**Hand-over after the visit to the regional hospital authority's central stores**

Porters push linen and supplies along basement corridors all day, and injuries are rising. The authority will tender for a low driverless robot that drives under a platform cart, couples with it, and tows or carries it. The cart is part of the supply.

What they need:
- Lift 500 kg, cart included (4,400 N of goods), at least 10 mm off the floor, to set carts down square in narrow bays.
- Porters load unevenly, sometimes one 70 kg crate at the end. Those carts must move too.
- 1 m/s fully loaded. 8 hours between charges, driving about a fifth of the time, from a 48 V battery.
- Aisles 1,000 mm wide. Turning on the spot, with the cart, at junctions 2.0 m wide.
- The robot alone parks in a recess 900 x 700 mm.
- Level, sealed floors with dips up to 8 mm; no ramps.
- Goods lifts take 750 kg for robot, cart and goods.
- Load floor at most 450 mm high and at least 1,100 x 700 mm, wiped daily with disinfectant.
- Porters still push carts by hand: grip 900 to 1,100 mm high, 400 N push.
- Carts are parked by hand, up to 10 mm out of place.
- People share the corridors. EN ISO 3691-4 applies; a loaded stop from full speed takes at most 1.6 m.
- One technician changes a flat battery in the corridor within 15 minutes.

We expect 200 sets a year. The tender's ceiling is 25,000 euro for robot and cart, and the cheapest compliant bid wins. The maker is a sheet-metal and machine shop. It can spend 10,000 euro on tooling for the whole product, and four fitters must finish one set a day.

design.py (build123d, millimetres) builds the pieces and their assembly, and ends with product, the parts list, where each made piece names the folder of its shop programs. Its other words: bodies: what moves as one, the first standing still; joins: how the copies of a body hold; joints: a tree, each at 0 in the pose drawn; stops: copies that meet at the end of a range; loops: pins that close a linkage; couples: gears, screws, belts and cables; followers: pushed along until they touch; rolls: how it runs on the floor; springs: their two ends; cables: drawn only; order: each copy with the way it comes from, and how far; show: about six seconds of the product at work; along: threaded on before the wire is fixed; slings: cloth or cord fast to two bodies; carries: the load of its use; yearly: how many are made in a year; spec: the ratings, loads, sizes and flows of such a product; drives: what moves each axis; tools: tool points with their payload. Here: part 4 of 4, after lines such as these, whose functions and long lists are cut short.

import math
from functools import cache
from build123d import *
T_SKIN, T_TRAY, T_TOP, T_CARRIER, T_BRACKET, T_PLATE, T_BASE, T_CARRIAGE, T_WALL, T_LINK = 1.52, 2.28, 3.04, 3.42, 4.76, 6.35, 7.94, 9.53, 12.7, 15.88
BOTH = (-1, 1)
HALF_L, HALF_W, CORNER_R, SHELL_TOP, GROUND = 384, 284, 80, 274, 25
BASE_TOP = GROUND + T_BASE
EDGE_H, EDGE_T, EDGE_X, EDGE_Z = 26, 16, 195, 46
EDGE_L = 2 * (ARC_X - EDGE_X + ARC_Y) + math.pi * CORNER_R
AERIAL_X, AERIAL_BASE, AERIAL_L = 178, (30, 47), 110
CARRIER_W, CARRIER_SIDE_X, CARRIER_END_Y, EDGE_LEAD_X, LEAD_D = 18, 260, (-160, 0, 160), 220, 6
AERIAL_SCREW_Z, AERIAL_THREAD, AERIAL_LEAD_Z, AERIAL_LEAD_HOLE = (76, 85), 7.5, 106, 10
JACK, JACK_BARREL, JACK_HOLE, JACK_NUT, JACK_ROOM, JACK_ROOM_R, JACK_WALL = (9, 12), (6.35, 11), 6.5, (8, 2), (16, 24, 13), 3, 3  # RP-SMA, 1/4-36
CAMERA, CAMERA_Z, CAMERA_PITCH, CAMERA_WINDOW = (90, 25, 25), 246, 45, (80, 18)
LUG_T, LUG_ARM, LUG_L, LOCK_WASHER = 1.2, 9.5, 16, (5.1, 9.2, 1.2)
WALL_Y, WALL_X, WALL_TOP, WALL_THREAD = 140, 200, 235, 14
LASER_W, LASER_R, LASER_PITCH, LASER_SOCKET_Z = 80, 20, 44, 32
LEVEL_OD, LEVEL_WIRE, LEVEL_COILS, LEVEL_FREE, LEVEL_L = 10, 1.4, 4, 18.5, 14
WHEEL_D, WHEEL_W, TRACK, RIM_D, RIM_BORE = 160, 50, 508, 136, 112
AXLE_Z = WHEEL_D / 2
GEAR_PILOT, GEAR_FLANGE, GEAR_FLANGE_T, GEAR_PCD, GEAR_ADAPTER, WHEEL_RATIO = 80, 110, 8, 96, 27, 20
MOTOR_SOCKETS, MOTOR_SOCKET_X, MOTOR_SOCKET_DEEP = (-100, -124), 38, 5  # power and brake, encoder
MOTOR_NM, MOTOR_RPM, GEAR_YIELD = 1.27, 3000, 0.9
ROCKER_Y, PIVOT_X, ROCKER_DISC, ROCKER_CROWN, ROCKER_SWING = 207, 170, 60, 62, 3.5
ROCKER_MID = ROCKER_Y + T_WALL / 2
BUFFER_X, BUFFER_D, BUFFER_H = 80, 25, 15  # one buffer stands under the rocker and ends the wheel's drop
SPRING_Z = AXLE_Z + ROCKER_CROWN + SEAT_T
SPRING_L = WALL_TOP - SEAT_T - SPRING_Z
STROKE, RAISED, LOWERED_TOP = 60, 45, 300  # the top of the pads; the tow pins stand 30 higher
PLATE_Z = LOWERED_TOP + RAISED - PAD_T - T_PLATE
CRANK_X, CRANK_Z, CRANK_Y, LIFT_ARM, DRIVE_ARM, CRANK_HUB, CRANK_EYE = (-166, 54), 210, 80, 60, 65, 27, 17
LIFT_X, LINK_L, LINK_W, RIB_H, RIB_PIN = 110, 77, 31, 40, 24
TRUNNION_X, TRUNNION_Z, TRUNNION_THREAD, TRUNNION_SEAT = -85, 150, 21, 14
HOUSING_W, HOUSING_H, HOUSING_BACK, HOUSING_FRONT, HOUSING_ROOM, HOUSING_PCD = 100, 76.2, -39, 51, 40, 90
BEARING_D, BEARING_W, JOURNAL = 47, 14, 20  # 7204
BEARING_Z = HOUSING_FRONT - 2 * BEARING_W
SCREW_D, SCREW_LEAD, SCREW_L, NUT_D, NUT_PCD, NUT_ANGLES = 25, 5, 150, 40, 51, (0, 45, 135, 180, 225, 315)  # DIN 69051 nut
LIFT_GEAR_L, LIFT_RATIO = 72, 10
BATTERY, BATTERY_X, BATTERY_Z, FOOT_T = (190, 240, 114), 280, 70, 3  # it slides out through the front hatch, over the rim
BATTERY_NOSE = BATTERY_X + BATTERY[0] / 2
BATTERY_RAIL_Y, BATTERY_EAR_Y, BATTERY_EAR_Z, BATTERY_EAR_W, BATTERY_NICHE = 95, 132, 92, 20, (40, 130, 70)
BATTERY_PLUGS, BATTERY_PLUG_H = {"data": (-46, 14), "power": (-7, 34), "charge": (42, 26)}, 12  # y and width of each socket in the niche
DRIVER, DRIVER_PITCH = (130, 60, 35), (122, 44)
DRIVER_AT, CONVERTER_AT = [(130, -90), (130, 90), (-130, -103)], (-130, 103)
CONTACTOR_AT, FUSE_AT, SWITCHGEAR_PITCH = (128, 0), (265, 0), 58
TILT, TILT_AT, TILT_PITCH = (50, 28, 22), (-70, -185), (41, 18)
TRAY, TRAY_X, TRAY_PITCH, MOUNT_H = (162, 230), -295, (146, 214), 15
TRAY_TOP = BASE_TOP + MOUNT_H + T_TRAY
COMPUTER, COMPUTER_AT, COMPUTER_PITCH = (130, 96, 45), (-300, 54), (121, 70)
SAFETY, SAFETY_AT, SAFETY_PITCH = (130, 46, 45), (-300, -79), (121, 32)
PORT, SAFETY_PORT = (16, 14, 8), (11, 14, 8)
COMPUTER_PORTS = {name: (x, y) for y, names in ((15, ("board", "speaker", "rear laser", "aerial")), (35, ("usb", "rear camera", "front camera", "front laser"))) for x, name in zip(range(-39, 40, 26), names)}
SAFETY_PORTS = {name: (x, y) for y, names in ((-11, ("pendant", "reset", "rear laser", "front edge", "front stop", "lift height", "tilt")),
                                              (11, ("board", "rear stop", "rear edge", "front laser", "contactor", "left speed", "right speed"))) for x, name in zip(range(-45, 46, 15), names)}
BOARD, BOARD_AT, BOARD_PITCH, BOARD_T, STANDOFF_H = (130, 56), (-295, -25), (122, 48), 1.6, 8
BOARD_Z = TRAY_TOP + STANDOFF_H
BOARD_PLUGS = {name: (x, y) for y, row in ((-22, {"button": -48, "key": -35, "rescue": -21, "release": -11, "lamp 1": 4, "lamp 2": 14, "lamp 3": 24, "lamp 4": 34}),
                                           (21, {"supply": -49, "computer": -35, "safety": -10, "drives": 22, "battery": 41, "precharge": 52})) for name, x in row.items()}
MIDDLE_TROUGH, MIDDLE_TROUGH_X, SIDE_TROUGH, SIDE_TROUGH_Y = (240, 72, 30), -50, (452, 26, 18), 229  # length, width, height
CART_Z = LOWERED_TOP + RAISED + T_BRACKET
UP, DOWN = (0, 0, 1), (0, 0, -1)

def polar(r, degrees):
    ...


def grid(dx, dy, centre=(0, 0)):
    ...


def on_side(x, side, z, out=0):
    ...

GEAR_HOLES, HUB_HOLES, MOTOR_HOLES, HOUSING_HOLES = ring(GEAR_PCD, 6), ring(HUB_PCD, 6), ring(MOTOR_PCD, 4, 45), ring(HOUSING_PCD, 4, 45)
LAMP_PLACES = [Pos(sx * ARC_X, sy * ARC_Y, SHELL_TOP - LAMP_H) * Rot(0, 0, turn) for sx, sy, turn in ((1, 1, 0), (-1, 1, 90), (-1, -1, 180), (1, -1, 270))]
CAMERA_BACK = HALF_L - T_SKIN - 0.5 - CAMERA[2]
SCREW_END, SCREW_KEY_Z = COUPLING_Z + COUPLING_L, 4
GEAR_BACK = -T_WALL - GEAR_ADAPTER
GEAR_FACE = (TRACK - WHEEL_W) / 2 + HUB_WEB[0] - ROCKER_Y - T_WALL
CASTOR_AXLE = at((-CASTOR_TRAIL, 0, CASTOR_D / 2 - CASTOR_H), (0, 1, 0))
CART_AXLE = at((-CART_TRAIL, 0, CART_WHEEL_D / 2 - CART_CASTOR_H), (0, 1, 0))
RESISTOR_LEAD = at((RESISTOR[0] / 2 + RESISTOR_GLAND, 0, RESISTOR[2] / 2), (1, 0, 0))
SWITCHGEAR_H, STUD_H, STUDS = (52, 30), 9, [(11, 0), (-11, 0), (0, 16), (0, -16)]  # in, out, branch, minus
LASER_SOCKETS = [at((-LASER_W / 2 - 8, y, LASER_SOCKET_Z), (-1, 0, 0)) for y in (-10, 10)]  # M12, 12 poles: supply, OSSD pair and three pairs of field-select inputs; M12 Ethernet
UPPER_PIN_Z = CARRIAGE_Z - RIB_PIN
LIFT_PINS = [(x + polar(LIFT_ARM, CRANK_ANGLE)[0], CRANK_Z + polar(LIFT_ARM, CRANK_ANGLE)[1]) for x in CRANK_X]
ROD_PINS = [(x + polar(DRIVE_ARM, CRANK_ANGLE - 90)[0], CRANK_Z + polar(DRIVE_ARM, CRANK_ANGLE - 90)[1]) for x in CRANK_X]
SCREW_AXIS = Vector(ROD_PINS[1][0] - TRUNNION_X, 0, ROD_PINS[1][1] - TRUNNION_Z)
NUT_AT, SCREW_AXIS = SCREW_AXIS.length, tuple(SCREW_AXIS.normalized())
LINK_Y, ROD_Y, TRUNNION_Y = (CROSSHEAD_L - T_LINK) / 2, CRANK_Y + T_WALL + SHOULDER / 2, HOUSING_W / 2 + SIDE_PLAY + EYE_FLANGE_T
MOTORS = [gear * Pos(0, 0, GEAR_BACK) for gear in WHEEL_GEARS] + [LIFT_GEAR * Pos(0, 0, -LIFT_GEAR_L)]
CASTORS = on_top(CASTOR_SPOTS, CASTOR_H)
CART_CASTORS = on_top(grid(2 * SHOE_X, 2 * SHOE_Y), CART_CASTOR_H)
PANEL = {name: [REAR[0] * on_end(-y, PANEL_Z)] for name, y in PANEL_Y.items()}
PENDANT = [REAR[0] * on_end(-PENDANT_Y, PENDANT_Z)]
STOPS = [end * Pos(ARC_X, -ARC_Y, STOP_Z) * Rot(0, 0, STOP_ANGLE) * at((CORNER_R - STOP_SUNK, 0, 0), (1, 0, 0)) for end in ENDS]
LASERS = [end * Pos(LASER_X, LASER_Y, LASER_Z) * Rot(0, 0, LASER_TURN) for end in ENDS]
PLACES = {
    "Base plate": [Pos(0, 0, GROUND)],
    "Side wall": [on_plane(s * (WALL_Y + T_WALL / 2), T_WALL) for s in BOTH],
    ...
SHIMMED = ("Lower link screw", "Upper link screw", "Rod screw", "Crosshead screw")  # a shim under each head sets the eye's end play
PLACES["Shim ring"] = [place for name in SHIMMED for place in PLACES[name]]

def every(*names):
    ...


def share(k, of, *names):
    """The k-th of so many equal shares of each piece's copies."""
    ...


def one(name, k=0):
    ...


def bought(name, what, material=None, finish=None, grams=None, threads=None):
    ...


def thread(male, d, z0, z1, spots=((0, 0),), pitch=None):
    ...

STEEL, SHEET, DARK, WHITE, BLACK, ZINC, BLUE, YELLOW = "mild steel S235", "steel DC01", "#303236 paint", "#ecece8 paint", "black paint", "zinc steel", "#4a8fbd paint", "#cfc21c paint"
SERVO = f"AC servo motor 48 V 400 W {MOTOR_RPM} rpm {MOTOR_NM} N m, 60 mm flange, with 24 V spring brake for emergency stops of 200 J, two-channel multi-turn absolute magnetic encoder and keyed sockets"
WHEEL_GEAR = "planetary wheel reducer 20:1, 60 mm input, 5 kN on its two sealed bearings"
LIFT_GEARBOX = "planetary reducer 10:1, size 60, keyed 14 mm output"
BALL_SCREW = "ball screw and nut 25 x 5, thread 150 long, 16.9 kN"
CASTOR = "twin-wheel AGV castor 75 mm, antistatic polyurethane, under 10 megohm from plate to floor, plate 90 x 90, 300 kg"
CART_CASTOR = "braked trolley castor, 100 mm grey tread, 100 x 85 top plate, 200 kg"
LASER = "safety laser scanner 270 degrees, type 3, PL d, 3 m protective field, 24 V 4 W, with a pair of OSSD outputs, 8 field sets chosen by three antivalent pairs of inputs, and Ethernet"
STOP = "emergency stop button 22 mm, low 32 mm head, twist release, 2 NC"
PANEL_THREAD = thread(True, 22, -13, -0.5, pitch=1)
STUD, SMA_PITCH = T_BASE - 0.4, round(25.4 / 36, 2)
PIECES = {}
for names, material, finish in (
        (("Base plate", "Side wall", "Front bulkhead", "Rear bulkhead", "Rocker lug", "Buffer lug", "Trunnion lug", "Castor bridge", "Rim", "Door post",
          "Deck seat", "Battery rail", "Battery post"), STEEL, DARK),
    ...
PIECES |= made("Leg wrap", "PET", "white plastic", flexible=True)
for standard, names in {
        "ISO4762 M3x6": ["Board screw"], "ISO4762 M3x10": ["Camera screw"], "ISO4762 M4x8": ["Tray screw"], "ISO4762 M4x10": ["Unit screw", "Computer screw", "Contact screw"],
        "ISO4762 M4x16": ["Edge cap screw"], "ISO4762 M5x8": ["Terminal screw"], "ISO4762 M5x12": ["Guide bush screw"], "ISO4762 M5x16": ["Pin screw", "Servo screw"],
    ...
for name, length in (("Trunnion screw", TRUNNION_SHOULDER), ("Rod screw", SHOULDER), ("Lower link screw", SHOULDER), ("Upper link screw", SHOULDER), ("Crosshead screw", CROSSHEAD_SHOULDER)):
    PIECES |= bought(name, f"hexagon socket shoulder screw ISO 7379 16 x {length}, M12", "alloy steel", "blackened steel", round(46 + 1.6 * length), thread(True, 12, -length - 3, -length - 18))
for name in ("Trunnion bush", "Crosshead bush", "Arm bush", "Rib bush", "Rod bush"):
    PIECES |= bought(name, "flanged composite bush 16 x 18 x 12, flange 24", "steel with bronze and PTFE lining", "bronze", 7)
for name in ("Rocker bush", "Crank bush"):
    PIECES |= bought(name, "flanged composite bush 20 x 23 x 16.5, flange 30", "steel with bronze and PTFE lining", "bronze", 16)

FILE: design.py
for entry in (
        ("Guide bush", "round-flange linear bearing LMF20UU", "bearing steel", "ground steel", 180),
        ("Bearing outer ring", "sealed angular contact ball bearing 7204, 20 x 47 x 14", "bearing steel", "ground steel", 75),
        ("Bearing inner ring", "sealed angular contact ball bearing 7204, 20 x 47 x 14", "bearing steel", "ground steel", 35),
        ("Lock nut", "bearing lock nut KM4, M20 x 1", "steel", "bright steel", 19, thread(False, 20, 0, 6, pitch=1)),
        ("Shim ring", "shim washer DIN 988 16 x 22 x 1", "steel", "bright steel", 1.4),
        ("Rod screw nut", "thin hex lock nut ISO 4035 M12, 18 across flats, 6 high", "steel", ZINC, 8, thread(False, 12, 0, 6)),
        ("Bracket pin", "slotted spring pin ISO 8752 4 x 16, heavy duty, 11.24 kN", "spring steel", "blackened steel", 0.9),
        ("Key", "parallel key DIN 6885 A 5 x 5 x 16", "steel C45", "bright steel", 3),
        ("Ball screw", BALL_SCREW, "bearing steel", "bright steel", 680, thread(True, SCREW_D, HOUSING_FRONT, HOUSING_FRONT + SCREW_L, pitch=SCREW_LEAD) + thread(True, JOURNAL, SCREW_END, BEARING_Z + 1, pitch=1)),
        ("Ball nut", BALL_SCREW, "bearing steel", "grey steel", 368, thread(False, SCREW_D, -10, 41, pitch=SCREW_LEAD)),
        ("Servo stator", SERVO, "aluminium", "black paint", 900),
        ("Servo brake", SERVO, "steel", "dark grey paint", 420),
        ("Servo encoder", SERVO, "aluminium", "red paint", 90),
        ("Servo rotor", SERVO, "steel", "bright steel", 450),
        ("Wheel reducer case", WHEEL_GEAR, "steel", "grey steel", 1500, thread(False, 5, GEAR_BACK, GEAR_BACK + 11, MOTOR_HOLES)),
        ("Wheel reducer output", WHEEL_GEAR, "steel", "bright steel", 950, thread(False, 6, GEAR_FACE, GEAR_FACE - 15, HUB_HOLES)),
        ("Wheel reducer input", WHEEL_GEAR, "steel", "bright steel", 100),
        ("Lift reducer case", LIFT_GEARBOX, "aluminium", "aluminium", 700, thread(False, 5, -LIFT_GEAR_L, 11 - LIFT_GEAR_L, MOTOR_HOLES)),
        ("Lift reducer output", LIFT_GEARBOX, "steel", "bright steel", 300),
        ("Lift reducer input", LIFT_GEARBOX, "steel", "bright steel", 100),
        ("Castor plate", CASTOR, "steel", ZINC, 520),
        ("Castor fork", CASTOR, "steel", ZINC, 480),
        ("Castor wheels", CASTOR, "polyurethane on nylon", "#8a5a22 plastic", 380),
        ("Cart castor plate", CART_CASTOR, "steel", ZINC, 295),
        ("Cart castor fork", CART_CASTOR, "steel", ZINC, 424),
        ("Cart castor wheel", CART_CASTOR, "nylon", "black plastic", 90),
        ("Cart castor tyre", CART_CASTOR, "polyurethane", "#68686a plastic", 110),
        ("Buffer", f"rubber stop buffer {BUFFER_D} x {BUFFER_H} with M6 stud, 70 Shore A", "rubber", "black rubber", 18, thread(True, 6, 0, -STUD)),
        ("Tray mount", "rubber buffer mount 15 x 15 M4, stud and tapped hole", "rubber", "black rubber", 8, thread(True, 4, 0, -STUD) + thread(False, 4, MOUNT_H, MOUNT_H - 7)),
        ("Standoff", "hexagon standoff M3 x 8, male 6", "brass", "brass", 2, thread(True, 3, 0, -6) + thread(False, 3, STANDOFF_H, 1.5)),
        ("Skirt", "lift-table bellows 696 x 496, 10 to 90 high, with hook-and-loop cuffs", "fabric", "black fabric", 320),
        ("Shoe plug", "ribbed end plug for rectangular tube 88.9 x 25.4", "LDPE", "#4a8fbd plastic", 9),
        ("Handle plug", "ribbed end plug for round tube 31.75", "LDPE", "#cfc21c plastic", 4),
        ("Hole plug", "ribbed push-in plug for a 16 mm hole, flat head 19", "LDPE", "black plastic", 2),
        ("Tray rivet", "stainless steel blind rivet 4.8 x 10, dome, grip 4 to 6", "stainless steel 304", "stainless steel", 2),
        ("Battery", "LiFePO4 battery pack 48 V 20 Ah in a steel case, with BMS protection, thermistor, CAN, switched charge port and 63 A isolating breaker", "steel", "#27425e paint", 11500),
        ("Servo driver", "servo driver 48 V, 11 A rated, 33 A peak, CANopen, with 24 V logic supply, two-channel STO, SS1, safely limited speed, brake test, safe encoder and limit outputs, brake chopper, limit inputs, brake output and floating release input", "aluminium", "black paint", 380),
        ("Converter", "DC/DC converter 48 V to 24 V, 150 W", "aluminium", "aluminium", 420),
        ("Contactor", "DC contactor 100 A, 24 V coil 4 W, with mirror contact", "plastic", "black plastic", 190),
        ("Fuse holder", "two-way holder with bolt-down fuses of 50 A and 7.5 A, 58 V, and a minus stud", "plastic", "red plastic", 85),
        ("Brake resistor", "aluminium-housed brake resistor 4.7 ohm 100 W, 1 kJ a pulse, with lead", "aluminium", "aluminium", 115),
        ("Tilt sensor", "two-axis safety tilt sensor 24 V 1 W, gyro-compensated, PL d, with a pair of OSSD outputs", "aluminium", "yellow paint", 60),
        ("Computer", "fanless navigation computer 24 V 25 W with Wi-Fi, inertial sensor, 5 W speaker amplifier, two Ethernet ports, USB and CAN", "aluminium", "grey paint", 850),
        ("Safety controller", "programmable safety controller 24 V 8 W, PL e, 32 inputs with test pulses, 12 safe outputs of 2 A, safe speed and direction inputs for two encoders, and CANopen", "PC", "yellow plastic", 300),
        ("Laser base", LASER, "aluminium", "dark grey paint", 620, thread(False, 5, 0, 9, grid(LASER_PITCH, LASER_PITCH))),
        ("Laser hood", LASER, "PC", "black plastic", 130),
        ("Camera", "depth camera 90 x 25 x 25, USB, 5 V 2 W", "aluminium", "black paint", 72, thread(False, 3, 0, 6, [(s * CAMERA_PITCH / 2, 0) for s in BOTH])),
        ("Stop button", STOP, "PA6", "black plastic", 40, PANEL_THREAD),
        ("Stop head", STOP, "PA6", "red plastic", 9),
        ("Power button", "latching push button switch 22 mm, 24 V 2 A", "stainless steel", "stainless steel", 35, PANEL_THREAD),
        ("Reset button", "momentary push button switch 22 mm, 24 V 2 A", "stainless steel", "stainless steel", 35, PANEL_THREAD),
        ("Release key", "key switch 22 mm with a low bezel, 2 NO + 1 NC, 24 V 2 A", "stainless steel", "stainless steel", 45, PANEL_THREAD),
        ("Rescue socket", "keyed two-pole panel socket 22 mm, 24 V 5 A", "PA6", "black plastic", 18, PANEL_THREAD),
        ("USB socket", "USB 2.0 panel socket, 22 mm", "PA6", "black plastic", 18, PANEL_THREAD),
        ("Pendant socket", "keyed twelve-pole panel socket 22 mm, 24 V 1 A", "PA6", "black plastic", 20, PANEL_THREAD),
        ("Panel nut", "hex lock nut M22 x 1, 27 across flats, 4 high", "brass", "nickel", 8, thread(False, 22, 0, 4, pitch=1)),
        ("Speaker", "alarm speaker, 52 mm frame, 8 ohm 5 W", "steel", "black paint", 110),
        ("Limit sensor", "inductive proximity sensor M12 x 1, 24 V, 4 mm range", "brass", "nickel", 25, thread(True, 12, 0, 42, pitch=1)),
        ("Sensor nut", "hex lock nut M12x1, 15 across flats, 2.5 high", "brass", "nickel", 2, thread(False, 12, 0, 2.5, pitch=1)),
        ("Cable bush", "push-in cable grommet for a 6 mm hole, bore 4", "rubber EPDM", "black rubber", 0.2),
        ("Aerial grommet", "rubber grommet for a 10 mm hole, 10 x 7, 1.5 mm panel", "rubber", "black rubber", 0.7),
        ("Aerial jack", "right-angle RP-SMA bulkhead jack on a coaxial lead", "brass", "brass", 9, thread(True, JACK_BARREL[0], 1, JACK_BARREL[1], pitch=SMA_PITCH)),
        ("Jack nut", "hex nut 1/4-36 for an SMA jack, 8 across flats, 2 high", "brass", "blackened steel", 0.4, thread(False, JACK_BARREL[0], 0, JACK_NUT[1], pitch=SMA_PITCH)),
        ("Aerial", "Wi-Fi rod aerial 110 mm, RP-SMA", "TPE", "black plastic", 14, thread(False, JACK_BARREL[0], JACK_NUT[1], JACK_BARREL[1] - JACK_WALL + 1, pitch=SMA_PITCH)),
        ("Cable lug", "right-angle tubular cable lug 4 mm2, for M5", "copper", "nickel", 3),
        ("Lock washer", "spring lock washer M5, DIN 127 B, 5.1 x 9.2 x 1.2", "steel", ZINC, 0.4),
        ("Safety edge", f"pressure-sensing safety edge {EDGE_H} x {EDGE_T} with a channel for its carrier, two channels normally closed, self-adhesive, made to a length of {EDGE_L:.0f}", "rubber EPDM", "black rubber", 290)):
    PIECES |= bought(*entry)
PIECES["Tray rivet"]["set"] = True

# ---- bodies and joints
SIDES, CRANKS, CORNERS = ("right", "left"), ("rear crank", "front crank"), ("rear right", "rear left", "front right", "front left")
MOTOR_CASE = ("Servo stator", "Servo brake", "Servo encoder")
CART_FRAME = ("Cart rail", "Cart end", "Cart cross", "Hitch plate", "Hitch socket", "Cart leg", "Cart shoe", "Handle socket", "Handle foot", "Right handle post", "Left handle post", "Handle grip", "Handle bar")
BODIES = {
    "chassis": ["Base plate-1"],
    "lift plate": every("Carriage", "Carriage rib", "Cross rib", "Guide post", "Post screw", "Stop washer", "Washer screw", "Sensor flag", "Flag screw", "Top plate", "Plate screw", "Skirt", "Pad", "Tow pin", "Tow pin nut", "Rib bush"),
    "actuator": every("Screw housing", "Bearing cap", "Cap screw", "Bearing outer ring", "Lift reducer case", "Lift reducer screw", "Trunnion screw") + share(2, 3, *MOTOR_CASE, "Servo screw"),
    "screw": every("Ball screw", "Bearing inner ring", "Lock nut", "Key", "Coupling", "Set screw", "Lift reducer output"),
    "lift rotor": ["Servo rotor-3", "Lift reducer input-1"],
    "crosshead": every("Crosshead", "Ball nut", "Nut screw", "Crosshead screw"),
    "rear crank": share(0, 2, "Crank tube", "Crank bush", "Arm bush") + every("Follower crank", "Rod screw", "Rod screw nut"),
    "front crank": share(1, 2, "Crank tube", "Crank bush", "Arm bush") + every("Drive crank", "Crosshead bush"),
    "cart": every(*CART_FRAME, "Leg wrap", "Shoe plug", "Handle plug", "Cart tray", "Tray rivet", "Cart castor plate", "Cart castor screw", "Nut bar"),
}
SHIM_OF = dict(zip(every(*SHIMMED), every("Shim ring")))
ACROSS = [0, 1, 0]


def hinge(name, on, point, axis=ACROSS, **more):
    return {"name": name, "type": "hinge", "on": on, "moves": name, "at": list(point), "axis": list(axis), **more}


JOINTS = [
    {"name": "lift", "type": "slide", "on": "chassis", "moves": "lift plate", "at": [0, 0, PLATE_Z], "axis": UP, "range": [-RAISED, STROKE - RAISED]},
    *[hinge(name, "chassis", (x, 0, CRANK_Z)) for name, x in zip(CRANKS, CRANK_X)],
    hinge("actuator", "chassis", (TRUNNION_X, 0, TRUNNION_Z)),
    {"name": "nut", "type": "slide", "on": "actuator", "moves": "crosshead", "at": [ROD_PINS[1][0], 0, ROD_PINS[1][1]], "axis": SCREW_AXIS, "range": [-50, 18]},
    hinge("screw", "actuator", (TRUNNION_X, 0, TRUNNION_Z), SCREW_AXIS),
    hinge("lift rotor", "actuator", (TRUNNION_X, 0, TRUNNION_Z), SCREW_AXIS),
    # The cart is a separate vehicle on its own castors: the pins pull it along, and the pads lift it over the last 15 mm
    {"name": "cart", "type": "slide", "on": "chassis", "moves": "cart", "at": [0, 0, CART_Z], "axis": UP, "range": [0, STROKE - RAISED], "loose": True},
]
LOOPS = [{"between": ["crosshead", "front crank"], "at": [ROD_PINS[1][0], 0, ROD_PINS[1][1]], "axis": ACROSS}]
COUPLES = [
    {"follows": "screw", "drive": "nut", "ratio": -360 / SCREW_LEAD, "between": ["Ball screw-1", "Ball nut-1"], "unit": True},
    {"follows": "lift rotor", "drive": "screw", "ratio": LIFT_RATIO, "between": ["Lift reducer input-1", "Lift reducer output-1"], "unit": True},
]
STOPS_AT = [{"joint": "lift", "at": -RAISED, "between": ["Guide post-1", "Guide bush-1"]}, {"joint": "lift", "at": STROKE - RAISED, "between": ["Stop washer-1", "Guide bush-1"]}]
WHEEL_NM = round(MOTOR_NM * WHEEL_RATIO * GEAR_YIELD)
LIFT_N = round(MOTOR_NM * LIFT_RATIO * GEAR_YIELD * 2000 * math.pi * 0.9 / SCREW_LEAD * 0.8, -3)  # a fifth is lost in the pivots
DRIVES = [{"joint": "lift", "by": ["Servo stator-3", "Servo rotor-3"], "rated": LIFT_N, "peak": 1.5 * LIFT_N, "speed": 12, "brake": True}]  # the driver's current limit sets the peak
SPRINGS = [{"copy": copy, "from": ["chassis", list(place.position)], "to": ["chassis", list((place * Pos(0, 0, LEVEL_L)).position)]} for copy, place in zip(every("Levelling spring"), PLACES["Levelling spring"])]
ROLLING = []
for k, (side, s) in enumerate(zip(SIDES, BOTH)):
    rocker, wheel, rotor, rod = f"{side} rocker", f"{side} wheel", f"{side} rotor", f"{side} rod"
    BODIES[rocker] = (share(k, 2, "Rocker", "Rocker boss", "Castor pad", "Rocker bush", "Wheel reducer case", "Reducer screw") + share(2 * k, 4, "Spring seat", "Seat screw")
                      + share(k, 3, *MOTOR_CASE, "Servo screw") + share(2 + k, 4, "Castor plate", "Castor screw"))
    BODIES[wheel] = share(k, 2, "Wheel hub", "Tread", "Wheel screw", "Wheel reducer output")
    BODIES[rotor] = [one("Servo rotor", k), one("Wheel reducer input", k)]
    BODIES[rod] = share(k, 2, "Coupling rod", "Rod bush")
    JOINTS += [hinge(rocker, "chassis", (PIVOT_X, s * ROCKER_MID, AXLE_Z), range=[-ROCKER_SWING, ROCKER_SWING]), hinge(wheel, rocker, (0, s * TRACK / 2, AXLE_Z)),
               hinge(rotor, rocker, (0, s * WALL_Y, AXLE_Z)), hinge(rod, "front crank", (ROD_PINS[1][0], s * ROD_Y, ROD_PINS[1][1]))]
    LOOPS += [{"between": [rod, "rear crank"], "at": [ROD_PINS[0][0], s * ROD_Y, ROD_PINS[0][1]], "axis": ACROSS}]
    COUPLES += [{"follows": rotor, "drive": wheel, "ratio": WHEEL_RATIO, "between": [one("Wheel reducer input", k), one("Wheel reducer output", k)], "unit": True}]
    STOPS_AT += [{"joint": rocker, "at": end * ROCKER_SWING, "between": [one(meets, k), one("Buffer", k + 1 + end)]} for end, meets in zip(BOTH, ("Rocker", "Wheel reducer case"))]
    DRIVES += [{"joint": wheel, "by": [one("Servo stator", k), one("Servo rotor", k)], "rated": WHEEL_NM, "peak": 3 * WHEEL_NM, "speed": 716, "brake": True}]
    SPRINGS += [{"copy": one("Rocker spring", k), "from": [rocker, [0, s * ROCKER_MID, SPRING_Z]], "to": ["chassis", [0, s * ROCKER_MID, SPRING_Z + SPRING_L]]}]
    ROLLING += [[wheel, one("Tread", k)]]
for k, corner in enumerate(CORNERS):
    link, (x, z), y = f"{corner} link", LIFT_PINS[k // 2], BOTH[k % 2] * LINK_Y
    BODIES[link] = share(k, 4, "Lift link", "Lower link screw", "Upper link screw")
    JOINTS += [hinge(link, CRANKS[k // 2], (x, y, z))]
    LOOPS += [{"between": [link, "lift plate"], "at": [BOTH[k // 2] * LIFT_X, y, UPPER_PIN_Z], "axis": ACROSS}]
    for kind, carrier, place, axle, fork, roller in (("castor", "chassis" if k < 2 else f"{SIDES[k - 2]} rocker", CASTORS[k], CASTOR_AXLE, "Castor fork", ["Castor wheels"]),
                                                     ("cart castor", "cart", CART_CASTORS[k], CART_AXLE, "Cart castor fork", ["Cart castor tyre", "Cart castor wheel"])):
        swivel, wheel = f"{corner} {kind}", f"{corner} {kind} wheel"
        BODIES |= {swivel: [one(fork, k)], wheel: share(k, 4, *roller)}
        JOINTS += [hinge(swivel, carrier, place.position, UP), hinge(wheel, swivel, (place * axle).position)]
        ROLLING += [[wheel, one(roller[0], k)]]
BODIES = {name: copies + [SHIM_OF[copy] for copy in copies if copy in SHIM_OF] for name, copies in BODIES.items()}


# ---- joins; welds are MIG fillets, and TIG tacks on the covers. Every screw and nut of the drives, pivots and castors takes medium thread-locker.
def pairs(kind, first, second):
    """Each copy of the first piece to the copy of the second that has the same share."""
    a, b = every(first), every(second)
    n = max(len(a), len(b))
    return [[a[k * len(a) // n], b[k * len(b) // n], kind] for k in range(n)]


def welds(first, *others):
    return [[first, other, "weld"] for other in others]


COVERS = ["Rear cover-1", "Front cover-1"]
JOINS = [
    *welds("Base plate-1", *every("Side wall", "Front bulkhead", "Rear bulkhead", "Rocker lug", "Trunnion lug", "Castor bridge", "Rim", "Battery rail", "Battery post")),
    *welds("Front bulkhead-1", *every("Side wall"), *share(1, 2, "Deck seat")), *welds("Rear bulkhead-1", *every("Side wall", "Trunnion lug", "Castor bridge"), *share(0, 2, "Deck seat")),
    *pairs("weld", "Buffer lug", "Side wall"), *pairs("press", "Deck dowel", "Deck seat"), *pairs("press", "Hole plug", "Top cover"),
    *[[pin, wall, "press"] for k, wall in enumerate(every("Rear bulkhead", "Front bulkhead")) for pin in share(k, 2, "Bracket pin")],
    *pairs("weld", "Rocker boss", "Rocker"), *pairs("weld", "Castor pad", "Rocker"),
    *welds("Crank tube-1", *every("Follower crank")), *welds("Crank tube-2", *every("Drive crank")),
    *pairs("weld", "Carriage rib", "Carriage"), *[join for rib in every("Cross rib") for join in welds(rib, *every("Carriage", "Carriage rib"))], *pairs("glue", "Pad", "Top plate"),
    *pairs("glue", "Skirt", "Top plate"), *pairs("glue", "Skirt", "Top cover"),  # self-adhesive hook-and-loop tape, which peels apart for service
    *[join for k, cover in enumerate(COVERS) for join in welds(cover, *share(k, 2, "Slot floor", "Slot roof", "Stop pocket", "Hatch strip"))],
    *pairs("weld", "Slot wall", "Slot floor"), *pairs("weld", "Slot wall", "Slot roof"), *pairs("weld", "Camera bracket", "Slot roof"),
    *pairs("glue", "Safety edge", "Edge carrier"), *pairs("overmould", "Tread", "Wheel hub"),
    *pairs("press", "Rocker bush", "Rocker boss"), *pairs("press", "Crank bush", "Crank tube"), *pairs("press", "Trunnion bush", "Trunnion lug"),
    *pairs("press", "Crosshead bush", "Drive crank"), *pairs("press", "Rod bush", "Coupling rod"), *pairs("press", "Rib bush", "Carriage rib"),
    *[[bush, crank, "press"] for bush, crank in zip(every("Arm bush"), every("Follower crank", "Drive crank"))],
    *pairs("press", "Cable bush", "Rim"),
    *[[one("Servo rotor", k), hub, "press"] for k, hub in enumerate(every("Wheel reducer input", "Lift reducer input"))],  # keyed, and clamped by the reducer's own hub
    *[join for rail in every("Cart rail") for join in welds(rail, *every("Cart end", "Cart cross"))],
    *[[plate, cross, "weld"] for plate, cross in zip(every("Hitch plate"), every("Cart cross")[1::2])], *pairs("weld", "Hitch socket", "Hitch plate"),
    *[join for k, leg in enumerate(every("Cart leg")) for join in welds(leg, one("Cart rail", k % 2), one("Cart end", k // 2))],
    *pairs("press", "Shoe plug", "Cart shoe"), *pairs("press", "Handle plug", "Handle foot"),
    *pairs("weld", "Cart shoe", "Cart leg"), *pairs("glue", "Leg wrap", "Cart leg"), *welds("Cart end-2", *every("Handle socket")), *pairs("weld", "Handle foot", "Handle socket"),
    *[join for k, post in enumerate(every("Right handle post", "Left handle post")) for join in welds(post, one("Handle foot", k), "Handle grip-1", "Handle bar-1")],
]


# ---- order of assembly
def put(copies, way=None, travel=60):
    step = {"put": [copies] if isinstance(copies, str) else copies}
    return step | {"from": list(way), "travel": travel} if way else step


def along_z(names, travel=40, k=0, of=1, back=False):
    """One step for each direction: the copies come in along their own z axis."""
    steps = {}
    for name in [names] if isinstance(names, str) else names:
        for copy in share(k, of, name):
            axis = Plane(PLACES[name][int(copy.rpartition("-")[2]) - 1]).z_dir * (-1 if back else 1)
            steps.setdefault(tuple(round(v, 5) + 0 for v in axis), []).append(copy)
    return [put(copies, way, travel) for way, copies in steps.items()]


def group(name, steps, way, travel):
    return [{"group": name, "steps": steps}, put("@" + name, way, travel)]


def across(s):
    return 0, s, 0


def shimmed(name, k, travel, lowered=0):
    """Slips its shim on a shoulder screw, and brings both in from their side of the robot."""
    screw, s = one(name, k), BOTH[k % 2]
    built, step = group(screw.lower(), [put(screw), put(SHIM_OF[screw], across(-s))], across(s), travel)
    return [built, {"put": step["put"], "path": [[0, s * travel, 0], [0, 0, lowered]]} if lowered else step]


AHEAD, ASTERN, SCREW_BACK = (1, 0, 0), (-1, 0, 0), tuple(-v for v in SCREW_AXIS)
ORDER = [put("Base plate-1"), put(every("Trunnion lug"), UP, 150), put(every("Side wall"), UP, 250), put(every("Front bulkhead", "Rear bulkhead"), UP, 250),
         put(every("Rocker lug"), UP, 250), put(every("Castor bridge"), UP, 250), put(every("Battery rail", "Battery post"), UP, 250), put(every("Deck seat"), UP),
         put(every("Buffer lug"), UP, 150), put(every("Rim"), UP, 280), put(every("Deck dowel"), UP), *along_z("Bracket pin", 200), *along_z("Trunnion bush", 30), *along_z("Buffer", 30)]
for k, (side, s) in enumerate(zip(SIDES, BOTH)):
    ORDER += group(f"{side} rocker", [put(one("Rocker", k)), put(one("Rocker boss", k), across(s), 100), put(one("Castor pad", k), DOWN), *along_z("Rocker bush", 30, k, 2),
                                      put(one("Spring seat", 2 * k), UP), put(one("Seat screw", 2 * k), UP)], UP, 280)
ORDER += [*along_z("Rocker pin", 120), *along_z("Pin screw", 40, 0, 3)]
for k, corner in enumerate(CORNERS):
    ORDER += [put(share(k, 4, "Castor plate", "Castor fork", "Castor wheels"), DOWN, 120)]
ORDER += [put(every("Castor screw"), DOWN, 100)]


def servo(k, way):
    return [put(share(k, 3, *MOTOR_CASE, "Servo rotor"), way, 50), put(share(k, 3, "Servo screw"), way, 150)]


for k, (side, s) in enumerate(zip(SIDES, BOTH)):
    ORDER += group(f"{side} drive", [put(share(k, 2, "Wheel reducer case", "Wheel reducer output", "Wheel reducer input")), *servo(k, across(-s))], across(s), 260)
    ORDER += [put(share(k, 2, "Reducer screw"), across(s), 90), *group(f"{side} wheel", [put(one("Wheel hub", k)), {"put": [one("Tread", k)], "in_place": "poured"}], across(s), 80),  # the tread is pressed and cured on the hub
              put(share(k, 2, "Wheel screw"), across(s))]
ORDER += [put(every("Servo driver", "Converter", "Contactor", "Fuse holder", "Brake resistor", "Tilt sensor", "Middle trough"), UP, 250), put(every("Unit screw") + share(0, 3, "Trough screw"), UP, 250), put(every("Tray mount"), UP, 250),
          *group("electronics", [put("Electronics tray-1"), put(every("Standoff", "Computer", "Safety controller"), UP), put(every("Computer screw"), UP), put(every("Computer nut", "Standoff nut"), DOWN),
                                 put("Control board-1", UP), put(every("Board screw"), UP)], UP, 250),
          put(every("Tray screw"), UP, 250)]
ORDER += group("actuator", [
    put(every("Ball screw", "Ball nut")), put("Crosshead-1", SCREW_AXIS, 90), put(every("Nut screw"), SCREW_BACK, 160),
    put("Bearing cap-1", SCREW_BACK, 80), put(share(1, 2, "Bearing outer ring", "Bearing inner ring"), SCREW_BACK, 70),
    put(share(0, 2, "Bearing outer ring", "Bearing inner ring"), SCREW_BACK), put("Lock nut-1", SCREW_BACK), put("Key-1", across(-1), 30), put("Coupling-1", SCREW_BACK), put("Set screw-1", across(1), 30),
    put("Screw housing-1", SCREW_BACK, 110), put(every("Cap screw"), SCREW_AXIS, 25),
    put(every("Lift reducer case", "Lift reducer output", "Lift reducer input"), SCREW_BACK), put(every("Lift reducer screw"), SCREW_BACK, 100), *servo(2, SCREW_BACK)], AHEAD, 740)
ORDER += along_z("Trunnion screw", 250)
for k, (name, crank) in enumerate(zip(CRANKS, ("Follower crank", "Drive crank"))):
    steps = [put(one("Crank tube", k)), *[put(one(crank, j), across(s), 70) for j, s in enumerate(BOTH)], *along_z("Crank bush", 30, k, 2), *along_z("Arm bush", 30, k, 2),
             *(along_z("Crosshead bush", 30) if k else [])]
    for j, s in enumerate(BOTH):
        n = 2 * k + j
        steps += [put(one("Lift link", n), UP, 120), *shimmed("Lower link screw", n, 80)]
    ORDER += group(name, steps, UP, 150)
ORDER += [*along_z("Pivot pin", 60), *along_z("Pin screw", 60, 1, 3), *along_z("Pin screw", 60, 2, 3)]
for k, (side, s) in enumerate(zip(SIDES, BOTH)):
    ORDER += group(f"{side} rod", [put(one("Coupling rod", k)), put(share(k, 2, "Rod bush"), across(-s), 30)], AHEAD, 560)
    ORDER += shimmed("Rod screw", k, 95, 160) + shimmed("Crosshead screw", k, 240)
ORDER += [*along_z("Rod screw nut", 12), put(every("Rocker spring"), UP, 150), put(every("Limit sensor"), ASTERN, 200), *along_z("Sensor nut", 30, 0, 2), *along_z("Sensor nut", 20, 1, 2)]
for k, (side, s) in enumerate(zip(SIDES, BOTH)):
    washer_screws = (["Washer screw-1", "Washer screw-2"], ["Flag screw-1", "Washer screw-3"])[k]
    ORDER += [{"group": f"{side} deck", "steps": [
        put(one("Guide deck", k)), put(every("Guide bush")[k::2], UP), put(share(k, 2, "Guide bush screw"), UP), put(one("Spring seat", 2 * k + 1), DOWN), put(one("Seat screw", 2 * k + 1), DOWN),
        put(every("Guide post")[k::2], UP, 130), put(every("Stop washer")[k::2], DOWN), *[put("Sensor flag-1", DOWN)] * k, put(washer_screws, DOWN)]},
        {"put": [f"@{side} deck"], "path": [[0, 0, 12], [0, s * 5, 0], [0, 0, 150]]}]
ORDER += [put(every("Deck bolt", "Deck screw"), UP, 120), put(every("Side trough"), UP), put(every("Trough screw")[2:], UP),
          *group("carriage", [put("Carriage-1"), put(every("Carriage rib"), DOWN), put(every("Cross rib"), DOWN), *along_z("Rib bush", 30)], UP, 160), put(every("Post screw"), UP),
          *[step for k in range(len(CORNERS)) for step in shimmed("Upper link screw", k, 220)], put(every("Door post"), UP, 280), put(every("Foot screw"), DOWN, 30)]
for k, (end, s) in enumerate(zip(("rear", "front"), BOTH)):
    out, back = (s, 0, 0), (-s, 0, 0)
    ORDER += group(f"{end} laser", [put(one("Laser plate", k)), put(share(k, 2, "Laser base", "Laser hood"), UP), put(share(k, 2, "Laser screw"), DOWN),
                                     put(share(k, 2, "Levelling spring"), UP, 100), put(one("Laser bracket", k), UP, 100), put(share(k, 2, "Levelling screw", "Lock screw"), UP, 120)], out, 200)
    ORDER += [{"put": share(k, 2, "Bracket screw"), "path": [[s * 50, 0, 0], [0, 0, 120]]}]
    steps = [put(one("Slot floor", k)), put(one("Slot wall", k), UP), put(one("Slot roof", k), UP), put(one("Camera bracket", k), UP), put(COVERS[k], out, 260),
             put(share(k, 2, "Hatch strip"), back), *along_z("Stop pocket", 40, k, 2, back=True), put(one("Camera", k), UP), put(share(k, 2, "Camera screw"), back),
             *along_z(("Stop button", "Stop head"), 70, k, 2), *along_z("Panel nut", 60, k, len(PLACES["Panel nut"]))]
    if k:
        steps += [put("Aerial grommet-1", across(1), 20),
                  *group("aerial base", [put("Aerial base-1"), {"put": ["Aerial jack-1"], "path": [[0, 0, -JACK_BARREL[1] - 0.5], [0, 30, 0]]}, put("Jack nut-1", UP, 20)], across(-1), 60),
                  put(every("Aerial screw"), across(1)), put("Aerial-1", UP, 30)]
    else:
        steps += [put(every(*PANEL), out), put(every("Panel nut")[len(STOPS):-1], back)]
    ORDER += [put(one("Edge carrier", k), out, 220), *along_z("Carrier screw", 30, k, 2), *along_z("Cable bush", 15, k, 2), put(one("Safety edge", k), out, 220),
              *group(f"{end} cover", steps, UP, 330)]
ORDER += [*along_z("Cover screw"), *along_z("Edge cap"), *along_z("Edge cap screw"),
          *group("top cover", [put("Top cover-1"), put(every("Lamp lens"), DOWN), put(every("Lamp board"), DOWN), put(every("Lamp screw"), DOWN)], UP, 100), put(every("Top screw", "Hole plug"), UP),
          *group("top plate", [put("Top plate-1"), put("Skirt-1", DOWN), put(every("Pad"), UP), put(every("Tow pin"), UP), put(every("Tow pin nut"), DOWN, 90)], UP, 120),
          put(every("Plate screw"), UP), *[put(one("Door", k), across(s)) for k, s in enumerate(BOTH)], *along_z("Door screw")]
# The covers' leads are plugged in through the hatches, and the battery goes in last.
ORDER += [*group("rear hatch", [
    put("Charge block-1"), put(every("Charge contact"), ASTERN), put(every("Contact screw"), AHEAD), put(every("Cable lug"), AHEAD), put(every("Lock washer"), AHEAD), put(every("Terminal screw"), AHEAD),
    put("Rear hatch-1", ASTERN), put(every("Block screw"), ASTERN), put(every("Block nut"), AHEAD), put("Speaker-1", AHEAD), put(every("Speaker screw"), ASTERN), put(every("Speaker nut"), AHEAD),
    put("Pendant socket-1", ASTERN), put(every("Panel nut")[-1], AHEAD)], ASTERN, 80),
    put("Battery-1", AHEAD, 240), put(every("Battery screw"), AHEAD), put("Front hatch-1", AHEAD), *along_z("Hatch screw")]
ORDER += group("cart", [
    put("Cart rail-1"), put(every("Cart end", "Cart cross"), across(1)), put("Cart rail-2", across(1)), put(every("Hitch plate"), DOWN), put(every("Hitch socket"), UP), put(every("Cart leg"), DOWN), put(every("Cart shoe"), DOWN),
    put(every("Handle socket"), AHEAD), put(every("Handle foot"), UP, 80), put("Right handle post-1", UP), put(every("Handle bar"), across(1)), put("Handle grip-1", across(1)), put("Left handle post-1", across(1)),
    put("Cart tray-1", UP), put(every("Tray rivet"), UP), put(every("Nut bar")[::2], ASTERN, 50), put(every("Nut bar")[1::2], AHEAD, 50),
    *[put(share(k, 4, "Cart castor plate", "Cart castor fork", "Cart castor wheel", "Cart castor tyre"), DOWN) for k in range(4)],
    *[{"put": every("Cart castor screw")[k::2], "path": [[0, 0, -18], [0, s * 12, 0], [0, 0, -130]]} for k, s in enumerate(BOTH)],
    *along_z(("Shoe plug", "Handle plug"), 30), {"put": every("Leg wrap"), "in_place": "wound"}], UP, 400)

# ---- cables. Each ends in a keyed plug or a ring terminal, and is tied into the troughs and to the holes in the bulkheads; plugs and ties aren't drawn
def run(d, colour, *corners):
    """A cable that is fixed to the chassis, round its corners at 3.3 diameters."""
    points = [Vector(c) for c in corners]
    ways = [(b - a).normalized() for a, b in zip(points, points[1:])]
    through = [(points[0], ways[0])]
    for p, a, b in zip(points[1:], ways, ways[1:]):
        back = 3.3 * d * math.tan(math.acos(min(1, a.dot(b))) / 2)
        through += [(p - a * back, a), (p + b * back, b)] * (back > 0.05)
    return {"d": d, "finish": colour + " rubber", "through": [["chassis", list(p), list(way)] for p, way in through + [(points[-1], ways[-1])]]}


def motor_lead(k, body, socket, d, *slack):
    """From a servo's socket, in a free loop, down onto its driver."""
    start = Plane(MOTORS[k] * Pos(MOTOR_SOCKET_X - MOTOR_SOCKET_DEEP, 0, MOTOR_SOCKETS[1 - socket]))
    mouth = start.origin + start.x_dir * MOTOR_SOCKET_DEEP
    through = [*[[body, list(p), list(start.x_dir)] for p in (start.origin, mouth)], *[["chassis", *point] for point in slack], ["chassis", driver(k, socket), DOWN]]
    return {"d": d, "finish": ("green rubber", "orange rubber")[socket], "through": through}


def driver(k, socket, y=0):
    return DRIVER_AT[k][0] + 22 * (socket - 2), DRIVER_AT[k][1] + y, BASE_TOP + DRIVER[2]


def converter(terminal, y=0):
    return CONVERTER_AT[0] + 40 - 26 * terminal, CONVERTER_AT[1] - 23 + y, BASE_TOP + DRIVER[2]


def plug(name, x=0):
    return BOARD_AT[0] + BOARD_PLUGS[name][0] + x, BOARD_AT[1] + BOARD_PLUGS[name][1], BOARD_Z + BOARD_T


def computer(name):
    return COMPUTER_AT[0] + COMPUTER_PORTS[name][0], COMPUTER_AT[1] + COMPUTER_PORTS[name][1], TRAY_TOP + COMPUTER[2] - PORT[2]


def safety(name):
    return SAFETY_AT[0] + SAFETY_PORTS[name][0], SAFETY_AT[1] + SAFETY_PORTS[name][1], TRAY_TOP + SAFETY[2] - PORT[2]


def tilt_sensor():
    return *TILT_AT, BASE_TOP + TILT[2] - SAFETY_PORT[2]


def pack(name, y=0):
    return BATTERY_NOSE - BATTERY_NICHE[0] / 2, BATTERY_PLUGS[name][0] + y, BATTERY_Z + BATTERY_NICHE[2] - BATTERY_PLUG_H + PORT[2]


MAIN_STUD_Z, FUSE_STUD_Z = [BASE_TOP + height - STUD_H / 2 for height in SWITCHGEAR_H]


def stud(unit, k, degrees, reach):
    """Level, onto the k-th stud of the contactor (0) or the fuse holder (1), from that direction."""
    (x, y), (u, v) = (CONTACTOR_AT, FUSE_AT)[unit], STUDS[k]
    return [(x + u + polar(r, degrees)[0], y + v + polar(r, degrees)[1], (MAIN_STUD_Z, FUSE_STUD_Z)[unit]) for r in (reach, 5)]


def onto(place, depth, reach):
    """Along a fitting's axis onto its back, which lies at that depth along z."""
    return [tuple((place * Pos(0, 0, z)).position) for z in (depth + math.copysign(reach, depth), depth)]


def rising(point, z):
    return point, (*point[:2], z)


def falling(point, z):
    return rising(point, z)[::-1]


def riser(socket, low, x, y, high):
    """Out of a socket, across at one height, and up to another."""
    return *rising(socket, low), (x, y, low), (x, y, high)


def side_way(s, lane, rear, front):
    return [(x, s * (SIDE_TROUGH_Y + lane), WALL_TOP + T_WALL + 6.5) for x in (-rear, front)]


def middle_way(lane, rear, front, layer=1):
    return [(x, lane, BASE_TOP + 6.5 * layer) for x in (-rear, front)]


def lamp(k):
    return [tuple((LAMP_PLACES[k] * Pos(*polar(r, 45), 4)).position) for r in (-25, 33)]

def camera(s):
    return [(s * (CAMERA_BACK + CAMERA[2] / 2), CAMERA[0] / 2 + y, CAMERA_Z) for y in (24, 0)]


def edge(s, z):
    return [(s * EDGE_LEAD_X, -s * y, level) for y, level in ((HALF_W - 22, z), (HALF_W - 22, EDGE_Z), (HALF_W + 4.5, EDGE_Z))]


def laser(k, socket, reach):
    return onto(LASERS[k] * LASER_SOCKETS[socket], 0, reach)


def lug(k, reach):
    return onto(PLACES["Cable lug"][k] * Pos(0, -LUG_ARM), LUG_L, reach)[::-1]


# Rails
#   48 V, 20 Ah: battery with its breaker -> 50 A slow fuse (10 mm2) -> contactor -> three servo drivers (6 mm2; 11 A rated, 33 A peak each), each with its own return to the minus stud.
#   48 V, 3 A: battery -> 7.5 A fuse -> converter (1.5 mm2); from its inlet also through the board's relay K1 and 47 ohms to the drivers' link (1 A at most), which is charged before the contactor closes.
#   48 V, 15 A: charging contacts -> the battery's charge port (4 mm2), which its BMS keeps dead until docked. These leads and the speaker's hang slack, so that the rear hatch swings aside.
#   24 V, 3.4 A: converter -> control board (5 A fuse) -> computer 1.1 A, drivers' logic 0.3 A, four lamps 20 mA each, and the safety controller 1.9 A with lasers, tilt sensor, pendant, contactor and three brakes of 0.3 A.
#   24 V, 0.6 A: that rail or, with a flat battery, the rescue socket (2 A fuse) -> two poles of the release key -> the floating release inputs of the two wheel drivers, in a grey lead of their own.
#   3.3 V, 0.1 A: the board's regulator, for its controller and CAN.
#   Above 57 V the lift driver's chopper, fed by the link itself, switches the 4.7 ohm resistor (690 W) across the link of all three: it takes what a full or disconnected battery can't.
# Loads
#   Each servo: phases and brake in the orange lead from its driver, the encoder in the green one. Logic and encoders stay live through a stop, so the lift keeps its height.
#   Drivers: one violet lead from the board to each in turn, with 24 V, CAN, both STO channels, slow, halt and the brake supply. Battery and safety controller hang on the same CAN.
#   Limit sensors: the lift driver's limit inputs; from there it creeps to the end of the stroke.
#   Safety controller (yellow leads, two channels with test pulses): stop buttons, safety edges, tilt sensor, pendant, reset button, the contactor's coil and mirror contact,
#     each wheel driver's safe speed and direction, the lift driver's safe height, and for each laser a twelve-core lead with its OSSD pair and three antivalent pairs that select its field.
#     Fields: the computer asks for one by CAN. The controller grants a short one only once it has set slow and both wheels measure 0.3 m/s or less; a wrong speed, direction or height is a fault.
#       Eight sets: docking between the cart's legs; docking at the charger; slow or turning, and fast ahead, and fast astern, each with and without the cart, whose legs are cut out.
#       The lasers see all round but for a wedge at each flank, which ends 30 beyond the cart's side. Every field but the docking ones encloses it, and an entry there latches until reset.
#     A laser's field sets halt: the motors ramp down at 0.4 m/s2 (SS1), and only at standstill does the torque go off and do the brakes drop. Each brake is tested against its motor at every start-up.
#       Towing 720 kg, the ramp takes 290 N of the treads' 770 N, a friction of 0.38. From 1 m/s it stops in 1.25 m after 0.15 m of delay: the fast fields reach 1.6 m beyond the handle, 2.1 m from the lasers.
#     A stop button, an edge, the release key or a ramp that isn't kept takes the torque off, drops the brakes and opens the contactor at once, and latches until reset. Reset itself moves nothing.
#     Tilt over 1.5 degrees, as under a lopsided lifted load: halt, and only slow is granted until the cart has been set down to be towed.
#     While the lift's safe height shows a cart lifted, both wheels are held to 0.1 m/s, whatever field is granted, so that a tall load drops back after the hardest stop.
#     Backing off an obstacle: at 0.3 m/s, by a pendant with a three-position enabling switch and its own stop button, worked from clear of the cart on a 3 m lead. It is a service tool and isn't drawn.
#   Release key: lifts the two wheels' brakes, so that the robot can be pushed, with its load if need be. The lift's brake has no release and keeps the load where it is.
#   Lasers (Ethernet), cameras and the expansion port (USB), speaker and aerial: the computer. Power button: through the board to the BMS.
CABLES = [
    *[motor_lead(k, f"{side} rocker", 1, 6, [(84, s * 84, 99), (1, 0, 0.2)]) for k, (side, s) in enumerate(zip(SIDES, BOTH))],
    *[motor_lead(k, f"{side} rocker", 0, 4.5, [(72, s * 66, 90), (0.7, s * 0.7, 0.1)]) for k, (side, s) in enumerate(zip(SIDES, BOTH))],
    motor_lead(2, "actuator", 1, 6, [(-262, -66, 150), (1, 0, -0.5)], [(-190, -86, 106), (1, -0.3, -0.3)]),
    motor_lead(2, "actuator", 0, 4.5, [(-275, -80, 156), (1, 0, 0)], [(-200, -100, 118), (1, -0.2, -0.9)]),
    # 48 V
    run(6.5, "red", *rising(pack("power", 7), FUSE_STUD_Z), *stud(1, 0, 0, 20)),
    run(6.5, "black", *rising(pack("power", -9), FUSE_STUD_Z), *stud(1, 3, 0, 20)),
    run(6.5, "red", *stud(1, 1, 180, 61)[::-1], *stud(0, 0, 0, 15)),
    run(5, "red", *stud(0, 1, -90, 15)[::-1], *falling(driver(0, 4, 15), 105)),
    run(5, "red", *stud(0, 1, 90, 15)[::-1], *falling(driver(1, 4, -5), 105)),
    run(5, "red", *rising(driver(2, 4, 12), 86), (-140, -54, 96), *middle_way(-6.5, 90, 10), *stud(0, 1, 180, 15)),
    run(5, "black", *rising(driver(0, 3, 4), 86), (162, -60, 84), (180, -47, 64), *stud(1, 3, 215, 26)),
    run(5, "black", *rising(driver(1, 3, -9), 86), (161, 60, 85), (180, 34, 64), (210, 10, 54), (222, 0, 51), *stud(1, 3, 167, 29)),
    run(5, "black", *rising(driver(2, 3, 12), 88), (-149, -25, 75), *middle_way(-30, 91, 72), (140, -39, 48), (200, -47, 55), *stud(1, 3, 241, 21)),
    run(3.5, "red", *rising(converter(0), 89), (-164, 50, 89), *middle_way(8, 63, 60), (127, 25, 47), (190, 23, 54), *stud(1, 2, 173, 15)),
    run(3.5, "black", *rising(converter(1), 80), (-142, 28, 90), *middle_way(-24, 60, 60), (130, -36, 53), (207, -48, 60), *stud(1, 3, 263, 22)),
    run(5, "red", *lug(0, 17), (-325, 110, 102), (-250, 110, 105), (-212, 45, 76), *middle_way(16, 132, 60), (119, 26, 50), (175, 33, 56), *falling(pack("charge", -6), 62)),
    run(5, "black", *lug(1, 17), (-325, 110, 118), (-248, 119, 94), (-212, 45, 60), *middle_way(24, 154, 60), (130, 32, 47), (215, 41, 57), *falling(pack("charge", 6), 62)),
    run(3.5, "red", *rising(plug("precharge", -2), 93), (-152, 57, 94), *falling(converter(0, 8), 80)),
    run(3.5, "red", *rising(plug("precharge", 2), 94), (-169, -57, 94), *falling(driver(2, 4, -12), 80)),
    run(4.5, "red", *onto(PLACES["Brake resistor"][0] * RESISTOR_LEAD, 0, 17)[::-1], (-103, -153, 81), *falling(driver(2, 3, -19), 86)),
    # 24 V and CAN
    run(4.5, "grey", *rising(plug("supply"), 106), (-250, 2, 102), *falling(converter(3), 84)),
    run(4, "grey", *rising(plug("computer"), 103), *falling(computer("board"), 103)),
    run(6, "grey", *rising(plug("safety"), 91), *falling(safety("board"), 115)),
    run(5.5, "violet", *rising(plug("drives"), 80), (-195, -54, 85), *falling(driver(2, 2, 12), 87)),
    run(5.5, "violet", *rising(driver(2, 2, -12), 87), (-128, -53, 101), *middle_way(-13, 75, 10), (92, -45, 89), *falling(driver(0, 2, 12), 87)),
    run(5.5, "violet", *rising(driver(0, 2, -12), 92), *falling(driver(1, 2), 92)),
    run(3.5, "violet", *rising(plug("battery"), 99), (-201, -8, 90), *middle_way(-19, 130, 60), (130, -25, 51), (212, -32, 64), *falling(pack("data"), 64)),
    run(3, "grey", *rising(plug("release"), 72), (-201, -20, 61), *middle_way(1, 120, 35, 2), (96, -43, 70), *falling(driver(0, 2, 20), 82)),
    run(3, "grey", *rising(driver(0, 2, 5), 78), (162, 0, 99), *falling(driver(1, 2, -19), 76)),
    run(3.5, "grey", *riser(driver(2, 0, 18), 80, -226, 61, 110), *onto(PLACES["Limit sensor"][0], 47, 14)),
    run(3.5, "grey", *riser(driver(2, 0, 11), 81, -232, 50, 150), *onto(PLACES["Limit sensor"][1], 47, 14)),
    run(3, "blue", *riser(plug("lamp 1"), 100, -246, -40, 220), *side_way(1, 9, 246, 237), *lamp(0)),
    run(3, "blue", *riser(plug("lamp 2"), 97, -246, -44, 235), *lamp(1)),
    run(3, "blue", *riser(plug("lamp 3"), 99, -246, -125, 235), *lamp(2)),
    run(3, "blue", *riser(plug("lamp 4"), 72, -240, -47, 205), *side_way(-1, -8, 238, 236), *lamp(3)),
    run(3, "grey", *riser(plug("button"), 164, -246, -80, 226), *onto(PANEL["Power button"][0], -32, 12)),
    run(4.5, "grey", *riser(plug("key"), 109, -235, -77, 256), *onto(PANEL["Release key"][0], -32, 40)),
    run(3.5, "grey", *riser(plug("rescue"), 108, -240, 39, 226), *onto(PANEL["Rescue socket"][0], -26, 12)),
    # safety
    run(4, "yellow", *rising(safety("contactor"), 105), (-200, -75, 103), *middle_way(0, 107, 60), (CONTACTOR_AT[0] - 26, 0, BASE_TOP + 12)),
    run(4, "yellow", *riser(safety("front stop"), 107, -246, -145, 205), *side_way(-1, -2.5, 238, 238), (247, -207, 180), *onto(STOPS[1], -44, 12)),
    run(3.5, "yellow", *riser(safety("front edge"), 112, -246, -141, 211), *side_way(-1, 3, 244, 238), (238, -236, 235), *edge(1, 90)),
    run(4, "yellow", *rising(safety("rear stop"), 109), (-341, -4, 125), (-319, 143, 146), *onto(STOPS[0], -44, 12)),
    run(3.5, "yellow", *rising(safety("rear edge"), 99), (-237, 37, 111), (-234, 124, 112), *edge(-1, 112)),
    run(6, "yellow", *riser(safety("front laser"), 123, -230, -54, 179), (-216, 145, 261), *side_way(1, -7.5, 258, 244), *laser(1, 0, 46)),
    run(6, "yellow", *rising(safety("rear laser"), 121), (-283, -135, 164), *laser(0, 0, 28)),
    run(3, "yellow", *riser(safety("reset"), 117, -246, -121, 226), *onto(PANEL["Reset button"][0], -32, 12)),
    run(4.5, "yellow", *rising(safety("left speed"), 117), (-210, -16, 76), *middle_way(30, 85, 35, 2), (57, 30, 85), *falling(driver(1, 0, -19), 98)),
    run(4.5, "yellow", *rising(safety("right speed"), 111), (-150, -21, 69), *middle_way(-24, 90, 47, 2), (90, -38, 63), *falling(driver(0, 0, -5), 100)),
    run(4.5, "yellow", *rising(safety("lift height"), 109), (-215, -109, 94), *falling(driver(2, 0, -14), 79)),
    run(4, "yellow", *rising(safety("tilt"), 112), (-228, -89, 102), (-145, -138, 97), *falling(tilt_sensor(), 72)),
    run(6, "yellow", *rising(safety("pendant"), 112), (-342, -99, 134), *onto(PENDANT[0], -26, 35)),
    # navigation
    run(4.5, "green", *riser(computer("front laser"), 185, -246, 142, 222), *side_way(1, -2, 242, 234), *laser(1, 1, 25)),
    run(4.5, "green", *riser(computer("rear laser"), 169, -246, 45, 200), (-228, -67, 196), (-239, -170, 180), *laser(0, 1, 23)),
    run(4, "black", *riser(computer("front camera"), 168, -249, 177, 187), *side_way(1, 4, 238, 238), (325, 126, 249), *camera(1)),
    run(4, "black", *riser(computer("rear camera"), 106, -246, 72, 228), (-296, 69, CAMERA_Z), *camera(-1)),
    run(4, "black", *riser(computer("usb"), 111, -246, 96, 226), *onto(PANEL["USB socket"][0], -26, 53)),
    run(3, "black", *rising(computer("speaker"), 100), (-280, 89, 139), *onto(PLACES["Speaker"][0], -34, 75)),
    run(3, "black", *riser(computer("aerial"), 102, -240, 45, 231), *side_way(-1, 8, 247, 236), (229, -253, 204), *onto(on_side(AERIAL_X, -1, AERIAL_LEAD_Z, EDGE_T / 2), -JACK[0] / 2, 30)),
]

product = {
    "name": "Under-cart jacking AGV, 500 kg, with platform cart",
    "yearly": 200,
    "pieces": PIECES, "bodies": BODIES, "joins": JOINS, "joints": JOINTS, "loops": LOOPS, "couples": COUPLES, "stops": STOPS_AT, "springs": SPRINGS, "drives": DRIVES,
    "followers": [{"joint": "cart", "between": ["Hitch plate-1", "Pad-1"], "toward": -1}],
    "slings": [["Skirt-1", "chassis", "lift plate"]],
    "rolls": {"along": [1, 0, 0], "wheels": ROLLING},  # it also turns, on the spot or in curves, by the difference of its wheels' speeds
    "tools": [{"on": "Top plate-1", "at": [0, 0, LOWERED_TOP + RAISED], "payload_kg": 500}],
    "carries": [{"on": every("Pad"), "newtons": 4900}, {"on": every("Cart cross"), "newtons": 4400}],
    "cables": CABLES,
    "order": ORDER,
    "show": [{"move": {"lift": -RAISED}, "seconds": 1}, {"move": {"lift": 0}, "seconds": 1}, {"light": True, "seconds": 0.5}, {"move": {"roll": 500}, "seconds": 1.5},
             {"move": {"roll": 0}, "seconds": 1.5}, {"move": {"lift": STROKE - RAISED}, "seconds": 0.5}, {"move": {"lift": 0}, "seconds": 0.5}],
    "spec": {"grams": 200000, "volts": 48, "run_hours": 8, "loads": [{"on": "Handle grip-1", "newtons": 400, "way": [-1, 0, 0]}]},
}
